**Hand-over after the visit to the orthopaedic ward**

They want an elbow continuous passive motion machine on a wheeled stand. After surgery it moves the relaxed arm of a seated patient: it bends the elbow and turns the forearm. We expect to sell 200 a year.

**The arm**
- Elbow from straight to 125° of flexion, forearm 80° each way. A full stroke of either takes 50 s at most.
- The forearm support carries 9 kg, the upper arm rest 88 N.
- 35 N m at the elbow and 5.4 N m in forearm rotation. It reverses if the patient resists harder, and holds the arm if power fails.
- Right and left arms, changed over on the ward.
- Elbow to middle of hand 220 to 320 mm; upper arms up to 320 mm round; upper arm sloping up to 40° either way.
- Elbow height adjustable by 200 mm or more, always taking in 900 mm above the floor.
- During a stroke the arm shifts along the machine by up to 50 mm. That must not pull on the wound.
- The patient needs a stop within reach of the free hand.

**The ward**
- Indoors, wiped down daily, with occasional drips.
- When it is moved between rooms, the base passes an 850 mm doorway. In use it may take a floor circle of 1,100 mm.
- 17 kg at most.
- IEC 60601-1: it must not tip on a 5° slope in use with its load, nor on 10° while being moved empty.
- Mains 100 to 240 V through a standard C14 inlet, 40 W at most.
- Patient settings are on the ward's chip cards (ISO 7810, 85.6 x 54 x 0.76 mm).

**Money and shop**

Clinics will pay about €6,000, so works cost should stay under €2,500. We are a small machine shop for rehabilitation equipment. Tooling money is €40,000 in all, and two fitters build everything.

---

**What 9 kg on a long arm asks**

The elbow sees most with the forearm level and fully drawn out. The cuff then sits 243 mm from the elbow axis: 88 N x 0.243 m = 21.4 N m. The frame weighs too: roughly 1.0 kg at 0.11 m, 1.7 kg at 0.43 m and 1.3 kg at 0.31 m, another 12 N m. That makes 34 N m, so the 35 N m in the brief is needed in full.

The stand sees the same load further out. With the upper arm 45° down, the cuff is 441 mm ahead of the column. 9 kg x 441 mm, plus about 2,500 kg mm for head and forearm, over some 29 kg in all, puts the centre of mass about 223 mm from the column.

**A base that passes a door and does not tip**

Five castors 361 mm from the column give a tipping edge at 361 cos 36° - 29 = 263 mm when they trail inward. That leaves the loaded machine 40 mm, which a 5° slope uses up once the centre of mass is 460 mm high. Fixed legs with castors at 471 mm move the edge to 352 mm, but the base can then be up to 1,029 mm wide as the castors swing, too much for the door. Ballast at the column draws the centre of mass in by only about 7 mm per kilogram.

So the castors sit on inserts that draw 110 mm out of the legs, each fixed by an M5 screw through one of two holes. The legs are 3 mm steel box section, 23.8 x 47.6 mm. The inserts are milled acetal, which slides in them without scoring, and 85 mm stays inside when drawn out. A castor load of 150 N acts 172 mm beyond the screw: 26 N m, about 7 MPa at the tapped hole. The hub is sand-cast A356, since its five spigots and column socket would otherwise be a large weldment.

**Height and slope on a slim column**

A 14.3 mm rod slides in a 20.6 mm tube. At the reach above it carries 64 N m, and 88 N on the upper arm rest, 119 mm out, adds 10. That makes 74 N m, or 259 MPa, so it is quenched and tempered 42CrMo4. A key holds the heading, an index pin the height, and a wing knob takes up the play. The head weighs 81 N. Two nested springs push with 97 N at the bottom and 32 N at the top, and drag in piston and guides should cover the difference. With both loads on, though, up to 88 + 88 + 81 - 32 = 225 N would hang on the knob's friction. So a sprung 4 mm pin in the collar enters holes in the rod, 10 mm apart, and sees 18 MPa in shear. The holes lie opposite the keyway, where the load ahead hardly stresses the rod.

For the slope, plain friction discs at a mean radius of 16.75 mm would need 74 / (0.15 x 0.01675) = 29 kN, beyond an M8 clamp. With 36 face teeth at 45° the screw has to resist about 4.4 kN. The steps are 10°.

Above the joint, the elbow drive swings half round on two bronze bushes for the other arm, and an index plunger locks it. The upper arm rest stays on the fixed flange. It lowers by 50 mm, which brings the centre of a 57 mm radius arm onto the elbow axis.

**Two drives from one kit**

A plain planetary reducer can be driven backward and would need a brake. A single-start worm of module 1 on a 14 mm pitch diameter has a lead angle of 4.1°, and locks itself at the friction I assume. A bought 24 V gearmotor turns it against a 40-tooth bronze wheel.

- Forearm: 0.43 N m x 40 x 0.38 = 6.5 N m, against 5.4.
- Elbow: 0.85 x 40 x 0.38 = 13 N m, which is too little. A worm stage alone would need 2.3 N m from a motor rated 1.5, and would load the wheel's teeth with 1,750 N instead of about 540. So a planetary stage follows, with 25, 17 and 59 teeth, 3.36 : 1. At 96 % it gives 42 N m.

At 110 rpm the elbow could turn at 4.9°/s; the controller holds it to 3, and the forearm to 4.

The cost aim decides the layout here. Both drives share motor, worm, wheel and one pair of housing halves of the same hand. That makes 400 pairs a year from two moulds, so ABS moulding pays. The only other moulded pieces are the hand shell and the foam pad. Carriers are milled aluminium and shafts are turned and ground. Small odd shapes such as caps and the lead holder are printed in nylon, without tooling.

In the forearm drive, two 20 x 37 x 9 bearings stand 25 mm apart. With the shell at its near end, 88 N hangs 289 mm from the front one: 88 x 314 / 25 = 1.1 kN. On a 220 mm arm that resists, the cuff sees up to 42 N m / 0.103 m = 408 N. That makes 408 x 314 / 25 = 5.1 kN, too much for the 3.7 kN they bear standing.

**A forearm frame that changes sides**

A one-piece frame would serve one arm only. Here a lever and a lower bar carry a sliding link with a toothed pivot at each end, so the frame can be thrown over. Two square tubes telescope by 169 mm. They put the middle of the hand 191 to 360 mm from the elbow and still overlap by 42 mm.

The outer tube is S355 with a 1.5 mm wall, welded to its foot along both lower edges and chromed with it. Two M4 screws would grip its lower wall alone: I estimate 195 MPa there, and up to 340 with the forearm axis set off from the elbow's, close to yield. Welded, the whole section carries. On a 220 mm arm the cuff sits 103 mm from the elbow, where 42 N m makes 408 N. At the foot's far end, 128 mm further on, that bends the tube with 52 N m, or about 70 MPa. The pieces beyond see more. With the shell at its near end, the inner tube's weld to the stay takes 408 N x 0.297 m = 121 N m, or about 320 MPa, close to yield. With the forearm turned by 90°, the hand bracket's bend takes 408 N x 0.267 m = 109 N m, or about 450 MPa, which is past it. The stay's round end takes 408 N x 0.305 m = 124 N m, or about 340 MPa. The link, 93 mm beyond the cuff, is twisted by 38 N m: about 230 MPa in shear where it is milled to 16 x 6.3 mm at its pivot, and S355 yields at about 205.

The hand shell rides on a size 12 ball guide with 60 mm of travel, so the arm slides it instead of being pulled. A sprung pad adds about 4 N of drag, to keep the empty shell from running down.

**Box, hand control and leads**

A folded 1.5 mm steel box on the column holds a bought 50 W supply and the motor board. Its top slopes, laps over the tray and sits on a foam seal, so drips run off outside. The hand control has the card reader and a red stop key. That key is normally closed and feeds the relay's holding line, so a broken core in that line stops the machine too.

Each output shaft has a two-track potentiometer. Comparators on the second tracks cut the motors at 9° past straight, at 147° of flexion and at 95° of forearm turn. Two 4.6 mm leads with coiled lengths follow the head, and their plugs are coded against swapping.

**Building and service**

Legs and column go onto the hub, then the box is filled. Springs and rod go in from above and the collar closes them in. Each gearbox is built on its carrier, pinned to its stay and only then covered; four screws hold each housing. The forearm, the second drive and the hand support follow. The potentiometers' zero is set with the housing half behind them off, as their screws lie outside the round caps' openings.

**Check against the brief**

- Elbow -5 to 140°, forearm 90° each way: met. Strokes: 125 / 3 = 42 s and 160 / 4 = 40 s, met.
- 35 and 5.4 N m: 42 and 6.5 by calculation, resting on 38 % worm efficiency. To be tested, with the reversal, the holding at power loss and the 9 kg load. On a 220 mm arm the hand bracket and the forearm bearings do not yet bear 35 N m: missed there.
- 88 N on the rest: about 10 MPa in its arm when level, which the arm bears. But all 88 N then hang on its knob's friction, which takes 88 / (2 x 0.15) = 293 N of clamping. That grip, level and at 45°, is to be tested.
- Both arms: met, with a key for the link's pivots.
- Hand 191 to 360 mm, arms to 358 mm round, slope 45° each way, 60 mm of shift: met. Whether the pad's drag and the shell's weight on a steep forearm pull on the wound is to be tested.
- Height: 250 mm in steps of 10 mm, and 900 mm lies within them at every slope: met.
- Doorway: 820 mm with the castors trailing outward, met. In use: a 1,075 mm circle, met.
- Tipping: I estimate 7° in the worst working pose with the inserts out, and 12.7° empty with them in. Legs 40 mm shorter would give 5.2° and about 11°, both thin. The longer ones move both edges out by 32 mm, which is worth 1.8° even with the centre of mass 1 m up. To be tested.
- Mass: about 20.0 kg, missed by 3.0 kg. The long inserts and the steel outer tube account for about 1 kg of that, the last 40 mm of the legs for 0.6 kg. Aluminium legs would save 3.2 kg but on a slope cost nearly all of those 32 mm: will the ward accept 20 kg?
- Power: the motors take 0.92 A x 24 V = 22 W. The total is to be measured.
- C14 inlet, 100 to 240 V supply and card reader: met. Stop key: the hand control lifts out of its pocket to the free hand, on about 1.9 m of cord, half of it coiled: met. Wiping and drips: to be tested.
- Works cost and tooling money: not costed. Shared drives, bought motors and few moulds serve it. Both sums, and the two fitters' hours for 200 machines a year, must be worked out before release.

Weak spots: with the inserts pushed in, the machine is not safe with 9 kg at long reach, and nothing senses that. Switches on them must keep the motors off until all five are out; on the level, it stands 40 mm from tipping. With the link folded outward it must stay empty; switches at the swivel and the lower pivot must keep the motors off unless the link lies on the rest's side. Both go into the instructions. At full height the loaded rod alone bends the head over by more than 3°: what that does to tipping and to the elbow's line must be worked out before release, or the rod made thicker. The springs balance the head with little to spare, so it must be empty and held by hand while the index pin is drawn. The stress in the outer tube's corners beside the welds, with the axis set off, has still to be worked out. Neither driven axis has a hard stop; each needs one at both ends that bears a stalled motor. The hand side is too weak for a short arm that resists: the forearm bearings must stand at least 36 mm apart, and the inner tube, the stay, the link and the hand bracket need stronger sections.

**Open points, not yet in the model below**

- Release waits for: insert switches, link switches, hard stops, and a link and a hand side that bear 408 N at the cuff. Until then safe use is missed. To be worked out are the switches' seats and their leads to the relay's holding line, the room for stops beside the output shafts, the torque that a stalled motor puts on them, the room for the forearm bearings, the sections of the inner tube, the stay, the link and the hand bracket, the pull on the screws of the link's pivots and the clamp strip, what the head's lean at full height does, and the works cost, tooling money and fitters' hours.
- Weight waits for the ward.

design.py (build123d, millimetres) builds the pieces and their assembly, and ends with product, the parts list, where each made piece names the folder of its shop programs. Its other words: bodies: what moves as one, the first standing still; joins: how the copies of a body hold; joints: a tree, each at 0 in the pose drawn; stops: copies that meet at the end of a range; couples: gears, screws, belts and cables; springs: their two ends; cables: drawn only; order: each copy with the way it comes from, and how far; show: about six seconds of the product at work; planet: wheels on a carrier; carries: the load of its use; yearly: how many are made in a year; spec: the ratings, loads, sizes and flows of such a product; drives: what moves each axis; tools: tool points with their payload. Part 1 of 5:

FILE: design.py
"""Two-axis elbow passive motion machine on a wheeled stand, set up for a right arm."""

import math
from functools import cache
from typing import NamedTuple

from build123d import *


# ---------------------------------------------------------------- pose
TILT = 25  # upper arm, below the horizontal
ELBOW = 57  # flexion
LINK_RISE = 11.25  # link, above the level: half a tooth of its pivots
ROLL = 22.5  # forearm frame, about its length: one tooth
CASTOR_HEADINGS = (140, 190, 20, 262, 105)
BRAKED = (0, 3)  # the castors with a pedal

# ---------------------------------------------------------------- base
LEGS, FIRST_LEG = 5, -90
LEG_W, LEG_H, LEG_WALL, LEG_R = 23.812, 47.625, 3, 4
LEG_FROM, LEG_TO = 35, 372
LEG_SCREW_R, CASTOR_R = 47, 361
LEG_Z, CASTOR_GAP = 95, 0.5  # the leg's underside, and the castor's room under it
CASTOR_H, WHEEL_D, WHEEL_W, CASTOR_TRAIL = LEG_Z - CASTOR_GAP, 75, 25, 29
PLUG_W, PLUG_H, PLUG_R = LEG_W - 2 * LEG_WALL - 0.8, LEG_H - 2 * LEG_WALL - 0.8, 2.5  # what enters a leg clears its inner corners and its seam
SPREAD, INSERT_OVERLAP = 110, 85  # each insert draws out of its leg with the castor
INSERT_L, INSERT_CAP = SPREAD + INSERT_OVERLAP, 5
INSERT_FOOT_L, INSERT_EDGE, INSERT_RELIEF_R, LEG_NOTCH_L, LEG_NOTCH_R = 24, 1, 3.5, 34, 4  # the castor sits on the insert's foot, in a notch of the leg's lower wall
INSERT_SCREW_R, INSERT_SCREW_L = 218, 20
SPIGOT_TO, SPIGOT_LEAD_IN = 62, 1.5
HUB_BOTTOM, HUB_SHOULDER, HUB_TOP = LEG_Z - 1, 144, 210.5
HUB_FOOT_R, HUB_TOP_R, HUB_LIP_W = 32, 27, 26
SOCKET_D, SOCKET_FLOOR, HUB_BOLT_SEAT = 21, 104, 98

# ---------------------------------------------------------------- column and tilt joint
COLUMN_D, COLUMN_WALL, COLUMN_TOP = 20.637, 2, 602
COLUMN_BORE = COLUMN_D - 2 * COLUMN_WALL
COLUMN_BOTTOM, COLUMN_PLUG_TOP, PLUG_BOSS_D, PLUG_BOSS_TOP, VENT_Z = SOCKET_FLOOR + 3, 113, 12.8, 127, 200
COLLAR_D, COLLAR_BOTTOM, COLLAR_TOP = 27.5, 580, 623
HEIGHT_KNOB_Z, HEIGHT_STUD = 613, 10
HEIGHT_STEP, HEIGHT_STEPS = 10, 26  # the index plunger's holes in the rod
HEIGHT_KEY_W, HEIGHT_KEY_L, ROD_KEYWAY = 4, 16, 2  # DIN 6885, and the depth of its keyway in the rod
COLLAR_SCREW_Z, COLLAR_SCREW_ANGLES, COLLAR_SCREW_L, DOG_D, DOG_L = 590, (45, 135), 8, 3.5, 2.5  # ISO 4028 M5
ROD_D = 14.287
HEIGHT_TRAVEL, HEIGHT_DOWN, ROD_OVERLAP, PISTON_L, PISTON_BORE = 260, 5, 60, 20, 10
O_RING, O_RING_ROOT, O_RING_GROOVE, O_RING_Z = (13, 2), 13.3, 2.65, (4.5, 10, 15.5)
# Wire, outside, coils and free length of two nested springs, wound opposite ways: together 97 N at the bottom and 32 at the top, against the head's 81
COLUMN_SPRING, INNER_SPRING = (1.4, 16.1, 81, 542), (1.1, 12.8, 93, 506)
TILT_Z, DISC_D, DISC_T = 684, 40, 23
ROD_SEAT_R = 6  # where a rod ends in its disc
FACE_TEETH, TEETH_INNER_R, TOOTH_CREST, TOOTH_RELIEF = 36, 13.5, 0.4, 1.2
TILT_MOST, TILT_PIN_R, STOP_PIN_D, STOP_PIN_L = 45, 9.5, 6, 16
ROD_STOP_Z = COLUMN_TOP - HEIGHT_TRAVEL + HEIGHT_DOWN
PISTON_TOP = ROD_STOP_Z - ROD_OVERLAP
ROD_BOTTOM = PISTON_TOP - PISTON_L
SPRING_TOP = ROD_BOTTOM - 1.2
POST_D, POST_TOP = 10, SPRING_TOP - 2.75 - HEIGHT_DOWN  # stops the rod while fingers still have room under the disc

# ---------------------------------------------------------------- head: x along the upper arm, z along the swivel
SWIVEL_D = 69.5
BASE_BOTTOM, BASE_STEP, BASE_TOP, BASE_FLAT = 31, 63, 74, 17.5
RING_BOTTOM, RING_TOP, BODY_TOP = 74.2, 84, 162
SEAT_D, PIN_FIT = 14, 0.03  # spindle and stays in their reamed holes
BUSH_D, BUSH_L, BUSH_FLANGE = 16, 12, 22
BODY_WELL_D, BODY_WELL = 24, 132
INDEX_R, SWIVEL_STOP_R, RING_SCREW_R = 29, 15.5, 25.5
RING_SCREW_ANGLES = (90, 210, 330)
HOLDER_Z, HOLDER_ANGLE, HOLDER_REACH = 55, -30, 58
HOLDER_MOUTH, HOLDER_FLARE = 4, 0.6  # the lead snaps in from above
GREASE_Z, GREASE_ANGLE = 110, -25
ELBOW_X, ELBOW_Z = 120, 160
STAY_FROM, STAY_TAIL_PIN_X = -28, -19
REST_Y, REST_ARM_T, REST_FOOT_FROM, REST_FOOT_TO, REST_FOOT_SCREWS = 92, 9.53, 30.75, 46, (39, 53)
REST_TRAVEL, REST_KNOB_Z, REST_CLAMP_H, POST_T, POST_GROOVE, POST_TENON = 50, 72.5, 16, 7.94, 2, 10
POST_SIDES, REST_KNOB_Y = (-7, 31), 21  # from the rest's middle: the knob turns beside the rail
RAIL_W, RAIL_T, RAIL_Z = 20, 6.35, 131.5
REST_CREST_X, REST_BOTTOM, REST_R, REST_SWEEP_R = 15, 142, 55, 500
REST_WALL, REST_LAND, PAD_T, REST_SCREW_SPAN = 3, 1.6, 8, 102
REST_OUTLINE = [(-78, 139), (-62, 149), (-38, 157), (0, 159), (40, 154), (70, 147), (86, 143)]
PAD_ROWS = [(-80, 26), (-74, 40), (-64, 51), (-45, 57), (-20, 57), (20, 48), (55, 35), (76, 27), (87, 20)]  # x, and how many degrees the pad reaches up each side
STRAP_W, STRAP_T, ARM_STRAP_R = 42, 1.5, 49
ARM_STRAP_TAILS = (90, 100)  # degrees that each end runs on past the top

# ---------------------------------------------------------------- drive: z the output, x along the barrel, y toward the worm
HEAD_D, HEAD_T, HEAD_WALL = 96.5, 50, 2.5
BARREL_D, BARREL_L, BARREL_WALL, BARREL_BLEND = 42, 146, 2, 3
BARREL_COVE = BARREL_WALL / 2  # inside the barrel's end, and round its boss
DRAFT, LIP = math.tan(math.radians(1)), 1.5
CAP_RECESS_D, CAP_RECESS, CAP_D, CAP_HOLE = 40, 0.8, 33, 28
HOOK_W, HOOK_T, HOOK_Z, HOOK_CATCH = 6, 1, -19, 0.35
CENTRES = 27
MODULE, TEETH, BACKLASH = 1, 40, 0.1
WORM_PITCH_D = 2 * CENTRES - MODULE * TEETH
WORM_LEAD = round(math.pi * MODULE, 3)
WORM_D, WORM_ROOT_D = WORM_PITCH_D + 2 * MODULE, WORM_PITCH_D - 2.5 * MODULE
WORM_ROOT_W = WORM_LEAD / 2 + BACKLASH - 2.5 * MODULE * math.tan(math.radians(20))
WORM_FROM, WORM_TO, WORM_HUB_FROM, WORM_SCREW_X, WORM_END = -8, 8, 14, 22.5, 35.4
FACE_W, WHEEL_D_OUT, WHEEL_BORE, WHEEL_HUB_D, WHEEL_HUB_TO = 8, 43, 22, 34, 9
SUN_TEETH, PLANET_TEETH, PLANETS = 25, 17, 3  # the elbow's second stage
ANNULUS_TEETH, PLANET_R = SUN_TEETH + 2 * PLANET_TEETH, MODULE * (SUN_TEETH + PLANET_TEETH) / 2
STAGE_RATIO = 1 + ANNULUS_TEETH / SUN_TEETH
DECK, ANNULUS_T, PLANET_W, PLANET_PIN_D, PLANET_PIN_L = 9.2, 6.35, 5.5, 5, 12
ANNULUS_R, ANNULUS_FLAT, ANNULUS_RIM_R, ANNULUS_TIP_R = 44, 21, 33.5, 28.7
GEAR_SCREW_R, GEAR_SCREW_ANGLES, GEAR_DOWEL_ANGLES = 39, (90, 175, 293), (110, 240)
# Bearings: bore, outside, width, inner ring
OUTPUT_BEARING, ELBOW_BEARING, REAR_BEARING = (20, 37, 9, 25.5), (50, 62, 6, 53.5), (9, 26, 8, 14.4)
FAR_BEARING, NEAR_BEARING = (6, 13, 5, 8.2), (12, 21, 7, 14.9)
ANVIL_WAY_D = 10  # behind the worm's far bearing
FRONT_BEARING_Z, ELBOW_BEARING_Z, REAR_BEARING_Z, FAR_BEARING_X, NEAR_BEARING_X = 11.5, DECK + ANNULUS_T, -13.5, -16, 26.5
SHAFT_D, SHAFT_END, TAIL_ROOT_D, KEY_W, KEY_L, KEY_Z = 20, 34.5, 15, 6, 12, 2.6
SUN_BUSH_BORE, SUN_BUSH_D, SUN_BUSH_Z, SUN_BUSH_L = 10.02, 12.03, -3.8, 12  # wrapped bush 10 x 12
SUN_BORE, SUN_JOURNAL, SUN_FLOAT, THRUST_T, THRUST_COLLAR_D = 12.01, 9.96, 0.1, 1, 25.4  # H7 and e7, and the play at each end
POT_D, POT_T, POT_BORE, POT_FLAT, POT_SCREW_R = 22, 5.5, 6, 2, 24.5
CARRIER_R, CARRIER_T, CARRIER_TOP, CARRIER_FLAT = 44.5, 22, 40, 43
BOSS_R, BOSS_TO, WHEEL_ROOM_D, WHEEL_ROOM_TO = 23, 22, 44, 5
MOTOR_X, MOTOR_D, MOTOR_PILOT, MOTOR_PCD, EAR_L, EAR_W, EAR_TO = 38.5, 36, 22, 28, 14, 10, 17.5
LID_D, LID_T, LID_SCREW_R, LID_SCREW_ANGLES = 56, 4, 25, (30, 150, 270)
COVER_SCREW_R, COVER_SCREW_ANGLES, COVER_SCREW_SEAT = 39, (140, 210, 270), 19.5
BARREL_SCREW_X, BARREL_SCREW_SEAT = 141, 14
STAY_Y, STAY_FLOOR, STAY_PIN_X = -8, 24, 37
STAY_B_W, STAY_B_SEAT, STAY_B_PIN_X, STAY_B_PIN_L = 15.875, 15.5, 31, 24  # drive B's stay; its pin lies deep in the socket, in the neutral plane
LEAD_ANGLE, LEAD_D = -37, 4.6
OUTPUT_Z, OUTPUT_T = 25.5, 9.53  # lever and cross bar on the shaft
OUTPUT_PIN_Z = OUTPUT_Z + OUTPUT_T / 2

# ---------------------------------------------------------------- forearm: x along it from the elbow's axis, z up
LEVER_HUB_D, LEVER_TOP, LEVER_BOTTOM = 30, 40, 60
PLATE_X, PLATE_T, PLATE_W, PLATE_GROOVE = 48.5, 9.53, 20, 1.5
BAR_DROP, BAR_D, BAR_SQUARE, BAR_TIE_X = 123, 15.875, 11, 68
CHANNEL_X, CHANNEL_T, CHANNEL_W, CHANNEL_L, CHANNEL_GROOVE = 197, 7.94, 23, 74, 3
CHANNEL_LIP_FROM, CHANNEL_MOUTH = 17, 11  # lips that hook round the link
LINK_L, LINK_W, LINK_T, LINK_FROM, LINK_KNOB, LINK_TRAVEL = 100, 16, 7.94, 30, 48, 10
PIVOT_TEETH, PIVOT_RELIEF_R, EYE_D = 16, 13.5, 19
LINK_X = CHANNEL_X + CHANNEL_GROOVE - LINK_T
FOOT_FROM, FOOT_TO, FOOT_W, FOOT_Z, FOOT_T, LUG_T = 153, 231, 17.462, 11.65, 6.35, 12.7
LUG_TENON = 8
OUTER_W, INNER_W, TUBE_WALL, INNER_WALL, OUTER_R, INNER_R = 22.225, 14.287, 1.5, 2.5, 3, 2
TUBE_Z = FOOT_Z + FOOT_T + OUTER_W / 2
OUTER_FROM, OUTER_TO = 62, 293
SLEEVE_FROM, SLEEVE_TO, SLEEVE_W, SLEEVE_R = 275, 311, 31, 9
SLEEVE_RIB_W, SLEEVE_RIB_R, SLEEVE_RIB_TO, SLEEVE_SCREWS = 9, 21, 298, (280, 288)
LENGTH_KNOB_X, SLEEVE_PIN_X = 302, 284
LENGTH_OUT, TUBE_OVERLAP, SLIDER_L, SLIDER_SPIGOT = 62, 42, 12, 20  # the tubes still overlap at the long stop
INNER_FROM = OUTER_TO - LENGTH_OUT - TUBE_OVERLAP
B_X, B_Z = 426, 140
INNER_TO = B_X - STAY_B_W / 2
INNER_VENT_X = INNER_TO - 10
STAY_B_FROM, STAY_B_SQUARE_TO = 18, 89
TICKS, TICK_PITCH, TICK_L, TICK_DEPTH = 16, 10, 4, 0.2

# ---------------------------------------------------------------- hand: x along the forearm, y from axis B toward the palm
CROSS_FROM, CROSS_TO, CROSS_W, CROSS_SCREWS = -52, 35, 20.637, (-43, 28)
STRIP_T, STRIP_Z = 11.112, OUTPUT_Z + OUTPUT_T
BRACKET_W, BRACKET_T, BRACKET_R, BRACKET_FROM, BRACKET_TAIL = 16, 9.53, 15, 134.5, 12
BRACKET_FOOT_W, BRACKET_FOOT_T, BRACKET_FOOT_L, BRACKET_TAPER = 46, 8, 29, (30, 45)  # the foot is milled to fill the strip's groove
STRIP_SLOT, STRIP_GROOVE = BRACKET_FOOT_W + 0.3, BRACKET_FOOT_T + 0.1
BRACKET_X = B_X - STRIP_Z
BRACKET_BACK = BRACKET_X - BRACKET_FOOT_T + BRACKET_T
SLOT_W, HAND_KNOB_Z, HAND_RANGE = 6.5, 15, (-12, 4)
SHOE_FROM, SHOE_TO, SHOE_W, SHOE_Y, SHOE_T, DOME_SCREW_X = 136, 272, 27, 43, 6.35, 263
GUIDE_W, GUIDE_T, GUIDE_H, GUIDE_L, GUIDE_PITCH = 12, 8, 13, 105, 25  # miniature ball guide, size 12
CARRIAGE_X, CARRIAGE_L, CARRIAGE_W, CARRIAGE_HOLES, SLIDE_RANGE = 232, 45.4, 27, 20, (-60, 0)
GUIDE_X, BRACKET_Y = CARRIAGE_X + sum(SLIDE_RANGE) / 2, SHOE_Y + SHOE_T + GUIDE_H
DRAG_X, DRAG_Z, DRAG_D, DRAG_HEAD, DRAG_STEM = 141.5, 7, 8, 3, 4
DRAG_SPRING = (0.7, 6, 6, 16.5)  # wire, outside, coils, free length: 18 N
SHELL_WALL, SHELL_Y, SHELL_SCREWS, SHELL_SCREW_Y = 4, 38, (147, 196), 39
SPRUE_X, SPRUE_RELIEF_D, SPRUE_RELIEF = sum(SHELL_SCREWS) / 2, 8, 1  # the shoe is relieved under the scar of the shell's sprue
DOME_X, DOME_R, DOME_FLARE, DOME_RIM_R, WAIST_ANGLE, WAIST_SLOPE = 298, 48, 10, 50, 118, 0.55
CUFF_W, CUFF_X, SHELL_SLOTS, SHELL_SLOT_ENDS = 109, 181, (-44, -15, 15, 44), (150, 204)
RIB_X, RIB_T, RIB_FOOT, RIB_H, SHOE_ARM_W = (145.5, 208.5), 3, 38, 6, 12  # a hoop past each end of the slots, on an arm of the shoe
SEAT_TO = RIB_X[1]
# Sections of the cuff: x, width, angle of the side walls
SHELL_ROWS = [(136, 85, 48), (141, 102, 72), (148, 108, 84), (158, CUFF_W, 88), (172, CUFF_W, 88), (188, CUFF_W, 88), (202, CUFF_W, 88),
              (213, 107, 76), (222, 101, 50), (229, 94, 22), (235, 87, 5), (240, 83, 0)]

# ---------------------------------------------------------------- box, pocket and programmer
SHEET = 1.52
BOX_EDGE_BREAK = 0.3  # brushed
BOX_BACK, BOX_FRONT, BOX_W, BOX_BOTTOM, BOX_KNEE = COLUMN_D / 2, 54, 108, 211, 447
SLANT_L, BOX_LIP, BOX_EAR = 63, 8.5, 15
EAVES, SEAL_T, SEAL_SQUEEZE, SEAL_W, SEAL_FROM, SEAL_TO = 1, 3, 0.9, 5.5, 2.5, 57  # the slant laps over the tray, on a foam seal
BOX_SCREW_Y, BOX_SCREW_Z = 44, (237, 429)
BOX_LUG_T, BOX_LUG_W, BOX_LUG_TAB, BOX_LUG_Z = 3.04, 34, 24, (256, 479)  # the lower lug
INLET_Z, INLET_CUT = 236, (47.5, 27.5)
SOCKET_AT, SOCKET_Y, SOCKET_SCREW_SPAN, SOCKET_CUT, ROUND_SOCKET_Y = 29, (-31, 1), 36, 22, 34
SOCKET_CODES = (-5, 5)  # neither drive's plug enters the other's socket
SUPPLY_Z, SUPPLY_HOLES = 318, (62, 74)
BOARD_Z, BOARD_SIZE, BOARD_HOLES, BOARD_T, STANDOFF_L = 414, (70, 84), (60, 74), 1.6, 8
EARTH_AT, FRONT_EARTH_AT = (31, 237), (-31, 262)
BOARD_PLUGS = {"supply": (14, -34), "drive A": (-20, 24), "drive B": (0, 24), "programmer": (20, 24)}
POCKET_X, POCKET_W, POCKET_LEAN, POCKET_FRONT_H, POCKET_TOP = -49, 97, 3.5, 97, 360
POCKET_FLOOR, POCKET_FLANGE, POCKET_SCREW_Y, POCKET_SCREW_Z = 36, 13.5, 40, (219, 255)
CASE_X, CASE_T, CASE_W, CASE_L, CASE_WALL, CASE_R = -30, 31.75, 82.55, 142, 2, 4
END_T, END_PLUG, END_SCREW_Y, END_SCREW_IN = 6, 8.5, 33, 5
CARD_CAP_T, CARD_NOTCH, CARD_GROOVE, READER_Z = 16, (32, 13), 1.2, 50
WINDOW, WINDOW_Z, TAIL_SLOT, TAIL_Y, TAIL_Z, TAIL_SOCKET_Z = (50, 28), 45, (12, 4), 16, 143, 147
KEY_ROW_Z, STOP_KEY_AT, STOP_KEY_D = 72, (-14, 132), 6
KEY_BOARD_SIZE, KEY_BOARD_X, CARD_X, CORD_PLUG_Z = (76, 137), -7.2, -2.6, 128
BUZZER_AT = (-24, 112)
CARD = (85.6, 54, 0.76)  # ISO 7810 ID-1
PROGRAMMER_L, CASE_MID = CARD_CAP_T + CASE_L + END_T, CARD_CAP_T + CASE_L / 2

STOP_PIN_HOLE, BEARING_GRIP, JOURNAL_GRIP, WHEEL_GRIP = STOP_PIN_D - 0.02, 0.015, 0.01, 0.04  # press fits of the stop pins, of outer and inner rings, and of the wheels (H7/s6)
UP, DOWN = (0, 0, 1), (0, 0, -1)
ON_FLOOR = (Align.CENTER, Align.CENTER, Align.MIN)
PITCH = {3: 0.5, 4: 0.7, 5: 0.8, 6: 1, 8: 1.25, 10: 1.5, 12: 1.75}
WASHER_T = 1.6  # M6 and M8
SINK = {3: 6.72, 4: 8.96, 5: 11.2, 6: 13.44}  # heads of ISO 10642


# ================================================================ features
class Bore(NamedTuple):
    """A hole of diameter d that starts at a point and goes one way: "drill", "ream" or "tap"."""
    d: float
    at: tuple
    way: tuple
    depth: float
    kind: str = "drill"
    sink: float = 0
    pitch: float = 0
    blind: bool = False

    @property
    def lead(self):
        return self.pitch or PITCH[self.d]

    @property
    def core(self):
        return round(self.d - self.lead + 0.01, 1)

    @property
    def core_depth(self):
        return self.depth + 3 * self.lead * self.blind


def drill(*bores):
    for b in bores:
        with Locations(Plane(b.at, z_dir=b.way)):
            Cylinder(b.d / 2, b.depth, align=ON_FLOOR, mode=Mode.SUBTRACT)
            if b.kind == "tap" and b.blind:
                Cylinder(b.core / 2, b.core_depth, align=ON_FLOOR, mode=Mode.SUBTRACT)
            if b.sink:
                Cone(b.sink / 2, 0, b.sink / 2, align=ON_FLOOR, mode=Mode.SUBTRACT)


def polar(r, angle):
    return r * math.cos(math.radians(angle)), r * math.sin(math.radians(angle))


def outline(*corners, plane=Plane.XY):
    """A face through corners (x, y), (x, y, radius) or (x, y, -chamfer)."""
    face = Face(Wire.make_polygon([c[:2] for c in corners]))
    for x, y, size in (c for c in corners if len(c) > 2):
        corner = [face.vertices().sort_by_distance((x, y, 0))[0]]
        face = face.fillet_2d(size, corner) if size > 0 else face.chamfer_2d(-size, -size, corner)
    return plane * (face if face.normal_at().Z > 0 else -face)


def rounded(width, height, radius):
    with BuildSketch() as shape:
        RectangleRounded(width, height, radius)
    return shape.sketch


def oblong(length, width, angle=0):
    with BuildSketch() as shape:
        SlotOverall(length, width, angle)
    return shape.sketch


def hexagon(flats):
    with BuildSketch() as shape:
        RegularPolygon(flats / 2, 6, major_radius=False)
    return shape.sketch


def circle(d):
    return Face(Wire.make_circle(d / 2))


def turn(*corners):
    """Revolves the half section (r, z) about z."""
    revolve(outline(*corners, plane=Plane.XZ), Axis.Z)


def rod(d, start, end, mode=Mode.ADD):
    with Locations(Plane(start, z_dir=Vector(end) - Vector(start))):
        Cylinder(d / 2, (Vector(end) - Vector(start)).length, align=ON_FLOOR, mode=mode)


def block(x, y, z, mode=Mode.ADD):
    with Locations((x[0], y[0], z[0])):
        Box(x[1] - x[0], y[1] - y[0], z[1] - z[0], align=Align.MIN, mode=mode)


def across(width):
    return -width / 2, width / 2


class Bend(NamedTuple):
    """A bend on the line start to end of a flat pattern; what lies left of the line folds up, or down if the angle is negative."""
    start: tuple
    end: tuple
    angle: float
    radius: float
    k: float = 0.38


def allowance(angle, radius, t, k=0.38):
    return math.radians(abs(angle)) * (radius + k * t)


def setback(angle, radius, t):
    """From the middle of a bend in the flat to the sharp outside corner."""
    return (radius + t) * math.tan(math.radians(angle / 2)) - allowance(angle, radius, t) / 2


def fold(flat, t, bends):
    """The flat pattern, folded; bends are listed from the base outward."""
    def zone(b):
        along = Vector(b.end) - Vector(b.start)
        frame = Plane(b.start, along, UP).location
        return frame, allowance(b.angle, b.radius, t, b.k), along.length

    strips = [frame * Pos(length / 2, 0) * Face.make_rect(length + 0.02, width) for frame, width, length in map(zone, bends)]
    panels = flat.cut(*strips).faces()
    places, solids = {}, []
    for bend, strip in zip(bends, strips):
        frame, width, length = zone(bend)
        span = (frame.inverse() * Compound(flat.intersect(strip).faces())).bounding_box()
        parent, child = (min(range(len(panels)), key=lambda i: panels[i].distance_to((frame * Pos(span.center().X, s * width / 2)).position)) for s in (-1, 1))
        root = places.setdefault(parent, Location()) * frame * Pos(0, -width / 2, 0)
        section = outline((span.min.X, 0), (span.max.X, 0), (span.max.X, t), (span.min.X, t), plane=Plane.XZ)
        centre, sense = (t + bend.radius, 1) if bend.angle > 0 else (-bend.radius, -1)
        solids.append(root * Solid.revolve(section, abs(bend.angle), Axis((0, 0, centre), (sense, 0, 0))))
        places[child] = root * Pos(0, 0, centre) * Rot(bend.angle, 0, 0) * Pos(0, -width / 2, -centre) * frame.inverse()
    solids += [place * Solid.extrude(panels[i], (0, 0, t)) for i, place in places.items()]
    return solids[0].fuse(*solids[1:], tol=1e-4).clean()


# ================================================================ base
LEG_ANGLES = [FIRST_LEG + 360 / LEGS * k for k in range(LEGS)]
SPIGOT_BOTTOM = LEG_Z + LEG_WALL
SPIGOT_TOP = SPIGOT_BOTTOM + PLUG_H
SPIGOT_HOLES = [Bore(6, (*polar(LEG_SCREW_R, a), SPIGOT_BOTTOM), UP, 16, "tap", blind=True) for a in LEG_ANGLES]
HUB_BOLT_HOLES = [Bore(18, (0, 0, HUB_BOTTOM), UP, HUB_BOLT_SEAT - HUB_BOTTOM), Bore(11, (0, 0, HUB_BOTTOM), UP, SOCKET_FLOOR - HUB_BOTTOM)]
HUB_SOCKET = Bore(SOCKET_D, (0, 0, HUB_TOP), DOWN, HUB_TOP - SOCKET_FLOOR, sink=SOCKET_D + 2)
LEG_HOLES = [Bore(6.6, (LEG_SCREW_R, 0, 0), UP, LEG_WALL), *[Bore(5.5, (INSERT_SCREW_R + out, 0, 0), UP, LEG_WALL) for out in (0, SPREAD)]]
INSERT_HOLES = [Bore(10, (CASTOR_R - LEG_TO, 0, -CASTOR_GAP), UP, 26, "tap", blind=True), Bore(5, (INSERT_SCREW_R - LEG_TO, 0, LEG_WALL), UP, INSERT_SCREW_L - 2, "tap", blind=True)]


def hub_star(reach):
    """Five arms out to reach, with a round scallop between each two."""
    half = math.radians(180 / LEGS)
    with BuildSketch() as star:
        RegularPolygon(LEG_FROM, LEGS, major_radius=False, rotation=FIRST_LEG + 180 / LEGS)
        with PolarLocations(LEG_FROM / math.cos(half), LEGS, FIRST_LEG + 180 / LEGS):
            Circle(LEG_FROM * math.tan(half) - PLUG_W / 2, mode=Mode.SUBTRACT)
        with PolarLocations(reach / 2, LEGS, FIRST_LEG):
            Rectangle(reach, PLUG_W)
    return star.sketch


def hub_crown():
    with BuildSketch() as crown:
        Circle(HUB_FOOT_R)
        with PolarLocations(LEG_FROM / 2, LEGS, FIRST_LEG):
            Rectangle(LEG_FROM, HUB_LIP_W)
        fillet([v for v in crown.vertices() if abs(Vector(v).length - HUB_FOOT_R) < 0.01 and v.X < HUB_FOOT_R - 0.01], 9.6)
    return crown.sketch


def leg_plug():
    return Plane.YZ * Pos(0, LEG_WALL + PLUG_H / 2) * rounded(PLUG_W, PLUG_H, PLUG_R)


def hub_spigot():
    with BuildPart() as spigot:
        extrude(Pos(LEG_FROM, 0, LEG_Z) * leg_plug(), SPIGOT_TO - LEG_FROM, (1, 0, 0))
        chamfer(spigot.faces().sort_by(Axis.X)[-1].edges(), SPIGOT_LEAD_IN)
    return spigot.part


def make_hub():
    with BuildPart() as hub:
        extrude(Pos(0, 0, HUB_BOTTOM) * hub_star(LEG_FROM), SPIGOT_TOP - HUB_BOTTOM, UP)
        with PolarLocations(0, LEGS, FIRST_LEG):
            add(hub_spigot())
        extrude(Pos(0, 0, SPIGOT_TOP) * hub_crown(), HUB_SHOULDER - SPIGOT_TOP, UP)
        turn((0, HUB_SHOULDER), (HUB_FOOT_R - 0.5, HUB_SHOULDER), (HUB_TOP_R, HUB_TOP), (0, HUB_TOP))
        drill(*SPIGOT_HOLES, *HUB_BOLT_HOLES, HUB_SOCKET)
    return hub.part


def leg_notch():
    """As wide as the leg's bore, and open at its end."""
    return Pos(LEG_TO, 0) * rounded(2 * LEG_NOTCH_L, LEG_W - 2 * LEG_WALL, LEG_NOTCH_R)


def make_leg():
    with BuildPart() as leg:
        with BuildSketch(Plane.YZ.offset(LEG_FROM)):
            with Locations((0, LEG_H / 2)):
                RectangleRounded(LEG_W, LEG_H, LEG_R)
                RectangleRounded(LEG_W - 2 * LEG_WALL, LEG_H - 2 * LEG_WALL, LEG_R - LEG_WALL, mode=Mode.SUBTRACT)
        extrude(amount=LEG_TO - LEG_FROM)
        extrude(leg_notch(), LEG_R, UP, mode=Mode.SUBTRACT)
        drill(*LEG_HOLES)
    return leg.part


def insert_side():
    """The shank that slides in the leg, with the castor's foot below and a relief behind the cap."""
    top, ramp = LEG_WALL + PLUG_H, LEG_WALL + CASTOR_GAP
    with BuildSketch(Plane.XZ) as side:
        add(outline((0, -CASTOR_GAP), (0, top), (-INSERT_L, top, -SPIGOT_LEAD_IN), (-INSERT_L, LEG_WALL, -SPIGOT_LEAD_IN),
                    (-INSERT_FOOT_L - ramp, LEG_WALL, INSERT_RELIEF_R), (-INSERT_FOOT_L, -CASTOR_GAP)))
        with Locations((-INSERT_RELIEF_R, top)):
            Circle(INSERT_RELIEF_R, mode=Mode.SUBTRACT)
    return side.sketch


def make_leg_insert():
    with BuildPart() as insert:
        extrude(insert_side(), PLUG_W / 2, both=True)
        sides = [e for face in insert.faces().filter_by(Plane.XZ) for e in face.edges()]
        chamfer([e for e in sides if e.center().X < -INSERT_FOOT_L], INSERT_EDGE)
        with BuildSketch(Plane.YZ):
            with Locations((0, LEG_H / 2)):
                RectangleRounded(LEG_W, LEG_H, LEG_R)
        extrude(amount=INSERT_CAP)
        chamfer(insert.faces().sort_by(Axis.X)[-1].edges(), 1)
        drill(*INSERT_HOLES)
    return insert.part


# ================================================================ column and tilt joint
ROD_KEYWAY_FLOOR = ROD_D / 2 - ROD_KEYWAY
HEIGHT_KEY_BACK = ROD_KEYWAY_FLOOR + 0.1 + HEIGHT_KEY_W
HEIGHT_KNOB_HOLE = Bore(6, (COLLAR_D / 2, 0, HEIGHT_KNOB_Z), (-1, 0, 0), 9, "tap")
COLLAR_THREADS = [Bore(5, (*polar(COLLAR_D / 2, a), COLLAR_SCREW_Z), (*polar(-1, a), 0), 5, "tap") for a in COLLAR_SCREW_ANGLES]
KEY_PIN_HOLE = Bore(3, (0, COLLAR_D / 2, COLUMN_TOP + HEIGHT_KEY_L + 1.5), (0, -1, 0), 7)
HEIGHT_PLUNGER_HOLE = Bore(8, (0, -COLLAR_D / 2, HEIGHT_KNOB_Z), (0, 1, 0), 9, "tap", pitch=1)
COLUMN_HOLES = [*[Bore(DOG_D + 0.1, (*polar(COLUMN_D / 2, a), COLLAR_SCREW_Z), (*polar(-1, a), 0), COLUMN_WALL + 0.5) for a in range(COLLAR_SCREW_ANGLES[0], 360, 90)],
                Bore(2, (-COLUMN_D / 2, 0, VENT_Z), (1, 0, 0), COLUMN_WALL + 0.5)]  # for the dog points of the collar's screws, a quarter turn apart, and a vent
ROD_END_HOLE = Bore(5, (0, 0, ROD_BOTTOM), UP, 12, "tap", blind=True)
ROD_STOP_HOLE = Bore(3, (0, ROD_D / 2, ROD_STOP_Z - 1.5), (0, -1, 0), ROD_D)
ROD_INDEX_HOLES = [Bore(4.1, (0, -ROD_D / 2, HEIGHT_KNOB_Z - HEIGHT_STEP * k), (0, 1, 0), 4.2) for k in range(HEIGHT_STEPS)]  # in the neutral plane, opposite the keyway
DISC_ROD_HOLE = Bore(14.5, (DISC_D / 2, 0, -DISC_T / 2), (-1, 0, 0), DISC_D / 2 - ROD_SEAT_R)
DISC_PIN_HOLES = [Bore(STOP_PIN_HOLE, (0, y, -TOOTH_RELIEF), DOWN, 12, "ream") for y in (-TILT_PIN_R, TILT_PIN_R)]
DISC_CLAMP_HOLE = Bore(8.4, (0, 0, 0), DOWN, DISC_T)
DISC_THREAD = Bore(8, (0, 0, 0), DOWN, DISC_T, "tap")
DISC_GROOVE_FLOOR = -4.2
PLUG_THREAD = Bore(10, (0, 0, SOCKET_FLOOR), UP, 16, "tap", blind=True)


def make_column():
    with BuildPart() as column:
        turn((COLUMN_BORE / 2, COLUMN_BOTTOM), (COLUMN_D / 2, COLUMN_BOTTOM), (COLUMN_D / 2, COLUMN_TOP), (COLUMN_BORE / 2, COLUMN_TOP))
        drill(*COLUMN_HOLES)
    return column.part


def make_column_plug():
    """The springs stand on its two shoulders, round the post."""
    r = COLUMN_BORE / 2 - 0.04
    with BuildPart() as plug:
        turn((0, SOCKET_FLOOR), (COLUMN_D / 2, SOCKET_FLOOR), (COLUMN_D / 2, COLUMN_BOTTOM), (r, COLUMN_BOTTOM), (r, COLUMN_PLUG_TOP, -0.4),
             (PLUG_BOSS_D / 2, COLUMN_PLUG_TOP), (PLUG_BOSS_D / 2, PLUG_BOSS_TOP), (POST_D / 2, PLUG_BOSS_TOP), (POST_D / 2, POST_TOP, -1), (0, POST_TOP))
        drill(PLUG_THREAD)
    return plug.part


def coil_spring(wire, outside, length):
    with BuildPart() as spring:
        turn((outside / 2 - wire, 0), (outside / 2, 0), (outside / 2, length), (outside / 2 - wire, length))
    return spring.part


def make_column_spring():
    return coil_spring(*COLUMN_SPRING[:2], SPRING_TOP - COLUMN_PLUG_TOP)


def make_inner_spring():
    return coil_spring(*INNER_SPRING[:2], SPRING_TOP - PLUG_BOSS_TOP)


def make_height_collar():
    """Its key carries the head's heading and its index plunger the height; the knob only takes up the play."""
    socket, guide = COLUMN_D / 2 + 0.1, ROD_D / 2 + 0.05
    with BuildPart() as collar:
        turn((socket, COLLAR_BOTTOM, -0.5), (COLLAR_D / 2, COLLAR_BOTTOM, -1), (COLLAR_D / 2, COLLAR_TOP, -1), (guide, COLLAR_TOP, -0.5), (guide, COLUMN_TOP), (socket, COLUMN_TOP))
        block(across(HEIGHT_KEY_W), (0, HEIGHT_KEY_BACK), (COLUMN_TOP, COLLAR_TOP), Mode.SUBTRACT)
        drill(HEIGHT_KNOB_HOLE, HEIGHT_PLUNGER_HOLE, *COLLAR_THREADS, KEY_PIN_HOLE)
    return collar.part


def rod_keyway():
    """It lies in the rod's neutral plane, and runs from the stop pin up past the key."""
    low, high = ROD_STOP_HOLE.at[2], COLUMN_TOP + HEIGHT_KEY_L + HEIGHT_DOWN + 1
    return Plane.XZ.offset(-ROD_KEYWAY_FLOOR) * Pos(0, (low + high) / 2) * oblong(high - low + HEIGHT_KEY_W + 0.1, HEIGHT_KEY_W + 0.1, 90)


def make_column_rod():
    r, spigot, top = ROD_D / 2, PISTON_BORE / 2 - 0.02, TILT_Z - ROD_SEAT_R
    with BuildPart() as bar:
        turn((0, ROD_BOTTOM), (spigot, ROD_BOTTOM, -0.5), (spigot, PISTON_TOP), (r, PISTON_TOP), (r, top, -0.5), (0, top))
        extrude(rod_keyway(), ROD_KEYWAY, (0, 1, 0), mode=Mode.SUBTRACT)
        drill(ROD_END_HOLE, ROD_STOP_HOLE, *ROD_INDEX_HOLES)
    return bar.part


def make_piston():
    """Its three O-rings drag with 30 N. With the 20 N of the rod's guides that is more than the springs are ever out of balance, so the head stays where it is let go."""
    r, root = COLUMN_BORE / 2 - 0.2, O_RING_ROOT / 2
    grooves = [(x, z + s * O_RING_GROOVE / 2) for z in O_RING_Z for x, s in ((r, -1), (root, -1), (root, 1), (r, 1))]
    with BuildPart() as piston:
        turn((PISTON_BORE / 2, 0), (r, 0, -1), *grooves, (r, PISTON_L), (PISTON_BORE / 2, PISTON_L, -0.5))
    return piston.part


def tooth_depth(r, count):
    """How far the root of a 90 degree face tooth lies under the pitch plane."""
    return r * math.tan(math.pi / count / 2) + 0.01


def face_teeth(count, inner_r, outer_r, crests):
    """Cuts face teeth; crests is the plane of their tips, with a gap on its x axis."""
    def section(r):
        depth = tooth_depth(r, count) + TOOTH_CREST
        return Wire.make_polygon([(r, 0, -depth), (r, depth + 0.05, 0.05), (r, -depth - 0.05, 0.05)])

    vee = Solid.make_loft([section(inner_r - 0.5), section(outer_r + 0.5)], ruled=True)
    with Locations(crests):
        with PolarLocations(0, count):
            add(vee, mode=Mode.SUBTRACT)


def arc_slot(r, start, end, width):
    with BuildSketch() as slot:
        SlotArc(Edge.make_circle(r, start_angle=start, end_angle=end), width)
    return slot.sketch


def tilt_grooves():
    return [arc_slot(TILT_PIN_R, a - TILT_MOST, a + TILT_MOST, STOP_PIN_D + 0.1) for a in (90, 270)]


@cache
def disc_blank():
    with BuildPart() as disc:
        turn((0, -DISC_T), (DISC_D / 2, -DISC_T, -1), (DISC_D / 2, TOOTH_CREST), (0, TOOTH_CREST))
    return disc.part


@cache
def toothed_disc():
    with BuildPart() as disc:
        add(disc_blank())
        rod(2 * TEETH_INNER_R, (0, 0, -TOOTH_RELIEF), (0, 0, 1), Mode.SUBTRACT)
        face_teeth(FACE_TEETH, TEETH_INNER_R, DISC_D / 2, Plane.XY.offset(TOOTH_CREST))
        drill(DISC_ROD_HOLE)
    return disc.part


def make_fixed_disc():
    with BuildPart() as disc:
        add(toothed_disc())
        for groove in tilt_grooves():
            extrude(groove, -DISC_GROOVE_FLOOR, DOWN, mode=Mode.SUBTRACT)
        drill(DISC_CLAMP_HOLE)
    return disc.part


def make_tilting_disc():
    with BuildPart() as disc:
        add(toothed_disc())
        drill(DISC_THREAD, *DISC_PIN_HOLES)
    return disc.part


# ================================================================ swivel and upper arm rest
SWIVEL_R = SWIVEL_D / 2
STAY_Z = ELBOW_Z + STAY_Y
SPINDLE_TOP = BODY_WELL + 1.1
SPINDLE_END_HOLE = Bore(6, (0, 0, SPINDLE_TOP), DOWN, 12, "tap", blind=True)
SPINDLE_THREADS = [Bore(5, (0, SEAT_D / 2, z), (0, -1, 0), SEAT_D, "tap") for z in REST_FOOT_SCREWS]
PLUNGER_HOLE = Bore(8, (-INDEX_R, 0, BASE_STEP), UP, BASE_TOP - BASE_STEP, "tap", pitch=1)
BASE_SLOT_W = REST_ARM_T + 0.3
HOLDER_HOLE = Bore(4, (*polar(SWIVEL_R, HOLDER_ANGLE), HOLDER_Z), (*polar(-1, HOLDER_ANGLE), 0), 10, "tap", blind=True)
BASE_HOLES = [HOLDER_HOLE, Bore(STOP_PIN_HOLE, (SWIVEL_STOP_R, 0, BASE_TOP), DOWN, 13, "ream")]
BASE_SCREW_HOLES = [Bore(5.3, (0, REST_FOOT_FROM, z), (0, -1, 0), REST_FOOT_FROM - SEAT_D / 2 + 1) for z in REST_FOOT_SCREWS]
RING_HOLES = [*[Bore(4.5, (*polar(RING_SCREW_R, a), RING_BOTTOM), UP, RING_TOP - RING_BOTTOM, sink=SINK[4] + 0.6) for a in RING_SCREW_ANGLES],
              *[Bore(4, (x, 0, RING_BOTTOM), UP, RING_TOP - RING_BOTTOM, "ream", 5) for x in (-INDEX_R, INDEX_R)]]
RING_GROOVE_DEPTH = 4.3
BODY_HOLES = [*[Bore(4, (*polar(RING_SCREW_R, a), RING_TOP), UP, 12, "tap", blind=True) for a in RING_SCREW_ANGLES],
              Bore(5, (STAY_TAIL_PIN_X, 0, BODY_TOP), DOWN, 43)]  # the pin can be driven on, clear of the stay
GREASE_HOLES = [Bore(d, (*polar(SWIVEL_R, GREASE_ANGLE), GREASE_Z), (*polar(-1, GREASE_ANGLE), 0), *how) for d, how in ((4, (7, "tap", 0, 0, True)), (3.3, (SWIVEL_R - BUSH_D / 2 + 1,)))]
BODY_SEAT = Bore(SEAT_D, (SWIVEL_R, 0, STAY_Z), (-1, 0, 0), SWIVEL_R - STAY_FROM + 1, "ream")
STAY_A_TO = ELBOW_X - STAY_FLOOR - 1
STAY_A_HOLES = [Bore(5, (SEAT_D / 2, 0, STAY_TAIL_PIN_X), (-1, 0, 0), SEAT_D), Bore(5, (0, SEAT_D / 2, ELBOW_X - STAY_PIN_X), (0, -1, 0), SEAT_D)]
REST_ARM_HOLES = [Bore(5.5, (REST_FOOT_TO, z, REST_ARM_T / 2), (-1, 0, 0), REST_FOOT_TO - REST_FOOT_FROM) for z in REST_FOOT_SCREWS]
REST_SCREWS = (REST_CREST_X - REST_SCREW_SPAN / 2, REST_CREST_X + REST_SCREW_SPAN / 2)
REST_SCREW_TOP = 141.8
REST_CLAMP_THREAD = Bore(6, (REST_Y + REST_KNOB_Y, REST_KNOB_Z, REST_ARM_T - POST_GROOVE), DOWN, REST_ARM_T - POST_GROOVE, "tap")
POST_X = REST_ARM_T / 2 - POST_GROOVE


def make_spindle():
    r = (SEAT_D - PIN_FIT) / 2
    with BuildPart() as spindle:
        turn((0, ROD_SEAT_R), (ROD_D / 2, ROD_SEAT_R, -0.5), (ROD_D / 2, BASE_BOTTOM), (r, BASE_BOTTOM), (r, SPINDLE_TOP, -0.5), (0, SPINDLE_TOP))
        drill(SPINDLE_END_HOLE, *SPINDLE_THREADS)
    return spindle.part

def make_swivel_base():
    with BuildPart() as base:
        turn((SEAT_D / 2, BASE_BOTTOM, -0.5), (SWIVEL_R, BASE_BOTTOM, -0.5), (SWIVEL_R, BASE_TOP, -0.5), (SEAT_D / 2, BASE_TOP, -0.5))
        block((-SWIVEL_R, -BASE_FLAT), across(SWIVEL_D), (BASE_BOTTOM, BASE_STEP), Mode.SUBTRACT)
        block(across(BASE_SLOT_W), (REST_FOOT_FROM, SWIVEL_R), (BASE_BOTTOM, BASE_TOP), Mode.SUBTRACT)  # slot for the rest arm
        drill(PLUNGER_HOLE, *BASE_HOLES, *BASE_SCREW_HOLES)
    return base.part


def ring_groove():
    return arc_slot(SWIVEL_STOP_R, 0, 180, STOP_PIN_D + 0.1)


def make_index_ring():
    recess = BUSH_FLANGE / 2 + 0.3
    with BuildPart() as ring:
        turn((recess, RING_BOTTOM), (SWIVEL_R, RING_BOTTOM, -0.5), (SWIVEL_R, RING_TOP, -0.5), (BUSH_D / 2, RING_TOP), (BUSH_D / 2, BASE_TOP + 1, -0.5), (recess, BASE_TOP + 1))
        extrude(Pos(0, 0, RING_BOTTOM) * ring_groove(), RING_GROOVE_DEPTH, UP, mode=Mode.SUBTRACT)
        drill(*RING_HOLES)
    return ring.part


def make_swivel_body():
    with BuildPart() as body:
        turn((BUSH_D / 2, RING_TOP, -0.5), (SWIVEL_R, RING_TOP, -0.5), (SWIVEL_R, BODY_TOP, -1.5), (BODY_WELL_D / 2, BODY_TOP), (BODY_WELL_D / 2, BODY_WELL), (BUSH_D / 2, BODY_WELL))
        drill(*BODY_HOLES, *GREASE_HOLES, BODY_SEAT)
    return body.part


def make_elbow_stay():
    r = (SEAT_D - PIN_FIT) / 2
    with BuildPart() as stay:
        turn((0, STAY_FROM), (r, STAY_FROM, -1), (r, SWIVEL_R), (ROD_D / 2, SWIVEL_R), (ROD_D / 2, ELBOW_X - CARRIER_FLAT), (r, ELBOW_X - CARRIER_FLAT), (r, STAY_A_TO, -1), (0, STAY_A_TO))
        drill(*STAY_A_HOLES)
    return stay.part


def rest_arm_flat():
    """x is the head's y, y its z. The rest stays on the base, while the drive swings round to the other side."""
    far = REST_Y + POST_SIDES[1] + 4
    low, high = (REST_KNOB_Z + z for z in across(REST_CLAMP_H))
    return outline((REST_FOOT_FROM, BASE_BOTTOM + 2), (REST_FOOT_TO, BASE_BOTTOM + 2, 2), (REST_FOOT_TO, low, 2), (far, low, 3), (far, high, 3),
                   (SWIVEL_R + 4, high, 5), (REST_FOOT_FROM, BASE_TOP - 8))


def post_groove():
    return Pos(REST_Y + sum(POST_SIDES) / 2, REST_KNOB_Z, REST_ARM_T) * Face.make_rect(POST_SIDES[1] - POST_SIDES[0] + 0.3, REST_CLAMP_H + 20)


def make_rest_arm():
    with BuildPart() as arm:
        extrude(rest_arm_flat(), REST_ARM_T, UP)
        extrude(post_groove(), POST_GROOVE, DOWN, mode=Mode.SUBTRACT)
        drill(*REST_ARM_HOLES, REST_CLAMP_THREAD)
    return arm.part


def post_flat():
    """It lowers the rest until the arm's centre line meets axis A; x is the head's y from the rest's middle, y its z."""
    (near, far), tenon, low, top = POST_SIDES, POST_TENON / 2, REST_KNOB_Z - REST_CLAMP_H / 2, RAIL_Z + RAIL_T - 1
    with BuildSketch() as flat:
        add(outline((near, low, 3), (far, low, 3), (far, RAIL_Z, 5), (tenon, RAIL_Z), (tenon, top), (-tenon, top), (-tenon, RAIL_Z), (near, RAIL_Z)))
        with Locations((REST_KNOB_Y, REST_KNOB_Z + REST_TRAVEL / 2)):
            SlotOverall(REST_TRAVEL + 6.1, SLOT_W, 90, mode=Mode.SUBTRACT)
    return flat.sketch


def make_rest_post():
    with BuildPart() as post:
        extrude(post_flat(), POST_T, UP)
    return post.part


def rail_flat():
    with BuildSketch() as flat:
        with Locations((REST_CREST_X, 0)):
            SlotCenterToCenter(REST_SCREW_SPAN, RAIL_W)
        with Locations(*[(x, 0) for x in REST_SCREWS]):
            Circle(2.75, mode=Mode.SUBTRACT)
        with Locations((POST_X + POST_T / 2, 0)):
            Rectangle(POST_T + 0.3, POST_TENON + 0.3, mode=Mode.SUBTRACT)
    return flat.sketch


def make_rest_rail():
    with BuildPart() as rail:
        extrude(rail_flat(), RAIL_T)
    return rail.part


def saddle(radius):
    """A round bar of that radius along the upper arm, which droops at both ends."""
    axis = Axis((REST_CREST_X, 0, REST_BOTTOM - REST_SWEEP_R), (0, 1, 0))
    section = Face(Wire.make_circle(radius, Plane((REST_CREST_X, 0, REST_BOTTOM + REST_R), UP, (1, 0, 0))))
    return Solid.revolve(section.rotate(axis, -16), 32, axis)


def side_trim(points):
    """All that lies under the line through points, seen from the side."""
    foot = REST_BOTTOM - 25
    with BuildSketch(Plane.XZ) as side:
        with BuildLine():
            Spline(*points)
            Polyline(points[-1], (points[-1][0] + 1, foot), (points[0][0] - 1, foot), points[0])
        make_face()
    return extrude(side.sketch, REST_R + 5, both=True, mode=Mode.PRIVATE)


def saddle_centre(x):
    return REST_BOTTOM + REST_R - (x - REST_CREST_X) ** 2 / (2 * (REST_SWEEP_R + REST_R))


def rest_plan():
    """Seen from above: the rim ends in an upright land, not in an edge."""
    first, *middle, last = [Vector(x, math.sqrt(REST_R ** 2 - (saddle_centre(x) - z + REST_LAND) ** 2)) for x, z in REST_OUTLINE]
    first, last = first - (1, 0), last + (1, 0)  # past the shell's ends
    with BuildSketch() as plan:
        with BuildLine():
            Spline(first, *middle, last)
            mirror(about=Plane.XZ)
            for end in (first, last):
                Line(end, (end.X, -end.Y))
        make_face()
    return plan.sketch


def make_rest_shell():
    with BuildPart() as shell:
        add(saddle(REST_R))
        for x in REST_SCREWS:
            rod(15, (x, 0, RAIL_Z + RAIL_T), (x, 0, REST_BOTTOM))
        add(saddle(REST_R - REST_WALL), mode=Mode.SUBTRACT)
        add(side_trim(REST_OUTLINE), mode=Mode.INTERSECT)
        extrude(rest_plan(), REST_BOTTOM + REST_R, UP, mode=Mode.INTERSECT)
        for x in REST_SCREWS:
            drill(Bore(5.5, (x, 0, REST_SCREW_TOP), DOWN, 6, sink=SINK[5]), Bore(SINK[5], (x, 0, REST_SCREW_TOP), UP, 4))
    return shell.part


def pad_sector(x, angle):
    centre = saddle_centre(x)
    down, side = polar(2.4 * REST_R, angle)
    return Wire.make_polygon([(x, 0, centre), (x, side, centre - down), (x, -side, centre - down)])


def make_rest_pad():
    with BuildPart() as pad:
        add(saddle(REST_R - REST_WALL))
        add(saddle(REST_R - REST_WALL - PAD_T), mode=Mode.SUBTRACT)
        add(Solid.make_loft([pad_sector(*row) for row in PAD_ROWS]), mode=Mode.INTERSECT)
    return pad.part


def strap_pattern(runs):
    """A strap as a flat and its bends; runs are, to each side of the middle, straight lengths and (angle, radius) in turn."""
    bends, ends = [], []
    for side, steps in zip((1, -1), runs):
        s = 0
        for step in steps:
            length = allowance(*step, STRAP_T, 0.5) if isinstance(step, tuple) else step
            if isinstance(step, tuple):
                bends.append(Bend((-side * STRAP_W / 2, side * (s + length / 2)), (side * STRAP_W / 2, side * (s + length / 2)), *step, 0.5))
            s += length
        ends.append(side * s)
    with BuildSketch() as flat:
        with Locations((0, sum(ends) / 2)):
            RectangleRounded(STRAP_W, ends[0] - ends[1], 4)
    return flat.sketch, bends


def arm_strap_pattern():
    """A cloth loop round the shell and the arm, with its ends overlapped on top: round an arm of 420, 85 mm of hook and loop still hold."""
    r, under = ARM_STRAP_R, (1, (45, REST_R - 1), 2)
    top = 2 + (2 * (REST_R - r) + 1) * math.sqrt(0.5)
    outer, inner = ARM_STRAP_TAILS
    return strap_pattern([(*under, (135, r + 1), top, (outer, r + STRAP_T + 0.2), 5), (*under, (135, r), top, (inner, r + 1 - STRAP_T - 0.2), 5)])


def make_arm_strap():
    flat, bends = arm_strap_pattern()
    with BuildPart() as strap:
        add(fold(flat, STRAP_T, bends))
    return strap.part


HOLDER_SCREW_SEAT = SWIVEL_R + 3


def make_lead_holder():
    """A hook that is open at the top: lead A is lifted out of it for a left arm, and goes round with the drive."""
    side = polar(SWIVEL_R, HOLDER_ANGLE)[1] + 9
    mouth = [(HOLDER_MOUTH / 2, 0), (HOLDER_MOUTH / 2, LEAD_D / 2), (HOLDER_MOUTH / 2 + HOLDER_FLARE, LEAD_D)]
    with BuildPart() as holder:
        rod(12, (*polar(SWIVEL_R - 2, HOLDER_ANGLE), 0), (*polar(HOLDER_SCREW_SEAT, HOLDER_ANGLE), 0))
        extrude(outline((SWIVEL_R - 4, -6), (SWIVEL_R + 8, -4.5, 6), (HOLDER_REACH + 4.5, -4.5, 4), (HOLDER_REACH + 4.5, 4.5, 4), (SWIVEL_R + 8, 4.5, 6), (SWIVEL_R - 4, 6), plane=Plane.XZ.offset(-side)), 6, (0, -1, 0))
        rod(SWIVEL_D, (0, 0, -10), (0, 0, 10), Mode.SUBTRACT)
        drill(Bore(4.5, (*polar(HOLDER_SCREW_SEAT, HOLDER_ANGLE), 0), (*polar(-1, HOLDER_ANGLE), 0), 6),
              Bore(8, (*polar(HOLDER_SCREW_SEAT, HOLDER_ANGLE), 0), (*polar(1, HOLDER_ANGLE), 0), 20), Bore(LEAD_D + 0.4, (HOLDER_REACH, side, 0), (0, -1, 0), 6))
        extrude(outline(*[(HOLDER_REACH + x, z) for x, z in mouth], *[(HOLDER_REACH - x, z) for x, z in mouth[::-1]], plane=Plane.XZ.offset(-side)), 6, (0, -1, 0), mode=Mode.SUBTRACT)
    return holder.part


# ================================================================ drives: a worm stage in both, and a planetary stage after it in A
HALF_T = CARRIER_T / 2
COVER_SCREWS = [polar(COVER_SCREW_R, a) for a in COVER_SCREW_ANGLES]
LID_SCREWS = [polar(LID_SCREW_R, a) for a in LID_SCREW_ANGLES]
LID_THREADS = [Bore(3, (*p, -HALF_T), UP, 8, "tap", blind=True) for p in LID_SCREWS]
COVER_HOLES = [Bore(3.4, (*p, -HALF_T), UP, HALF_T + DECK) for p in COVER_SCREWS]
STAY_PIN_HOLE = Bore(5, (STAY_PIN_X, STAY_Y, -HALF_T), UP, CARRIER_T)
MOTOR_HOLES = [Bore(3.4, (MOTOR_X, CENTRES, z), (-1, 0, 0), EAR_L) for z in across(MOTOR_PCD)]
STAY_SOCKET, STAY_B_SOCKET = (Bore(d, (CARRIER_FLAT, STAY_Y, 0), (-1, 0, 0), CARRIER_FLAT - STAY_FLOOR, "ream", d + 1) for d in (SEAT_D, STAY_B_SEAT))
STAY_B_PIN_HOLE = Bore(5, (STAY_B_PIN_X, STAY_Y - STAY_B_PIN_L / 2 - 1, 0), (0, 1, 0), STAY_B_PIN_L + 4)
LEAD_IN, PILOT_L = 0.4, 2.5
# The worm's bore runs out through the carrier's rim, so that an anvil backs the far bearing's inner ring while the worm is pressed in; that bearing is a sealed 686-2RS, and keeps the grease in
ANVIL_WAY_TO = -math.ceil(math.sqrt(CARRIER_R ** 2 - (CENTRES - ANVIL_WAY_D / 2) ** 2))
# Steps of the bores: diameter, where each ends, and whether it has a lead-in
ELBOW_BORE = [(WHEEL_ROOM_D, WHEEL_ROOM_TO, True), (WHEEL_HUB_D + 1, WHEEL_HUB_TO + 1, False)]
OUTPUT_BORE = [ELBOW_BORE[0], (OUTPUT_BEARING[1] + 3, FRONT_BEARING_Z - 0.5, False), (OUTPUT_BEARING[1] - BEARING_GRIP, FRONT_BEARING_Z + OUTPUT_BEARING[2], True), (OUTPUT_BEARING[1] - 4, BOSS_TO, False)]
WORM_BORE = [(MOTOR_PILOT, MOTOR_X - PILOT_L, True), (NEAR_BEARING[1] - BEARING_GRIP, NEAR_BEARING_X, False), (WORM_D + 0.5, FAR_BEARING_X + FAR_BEARING[2] + 1, False),
             (FAR_BEARING[1] - BEARING_GRIP, FAR_BEARING_X, False), (ANVIL_WAY_D, ANVIL_WAY_TO, False)]
ELBOW_STEPS, OUTPUT_STEPS = ([Bore(d, (0, 0, start), UP, end - start, sink=(d + 2 * LEAD_IN) * lead) for start, (d, end, lead) in zip([-HALF_T] + [step[1] for step in bore], bore)]
                             for bore in (ELBOW_BORE, OUTPUT_BORE))
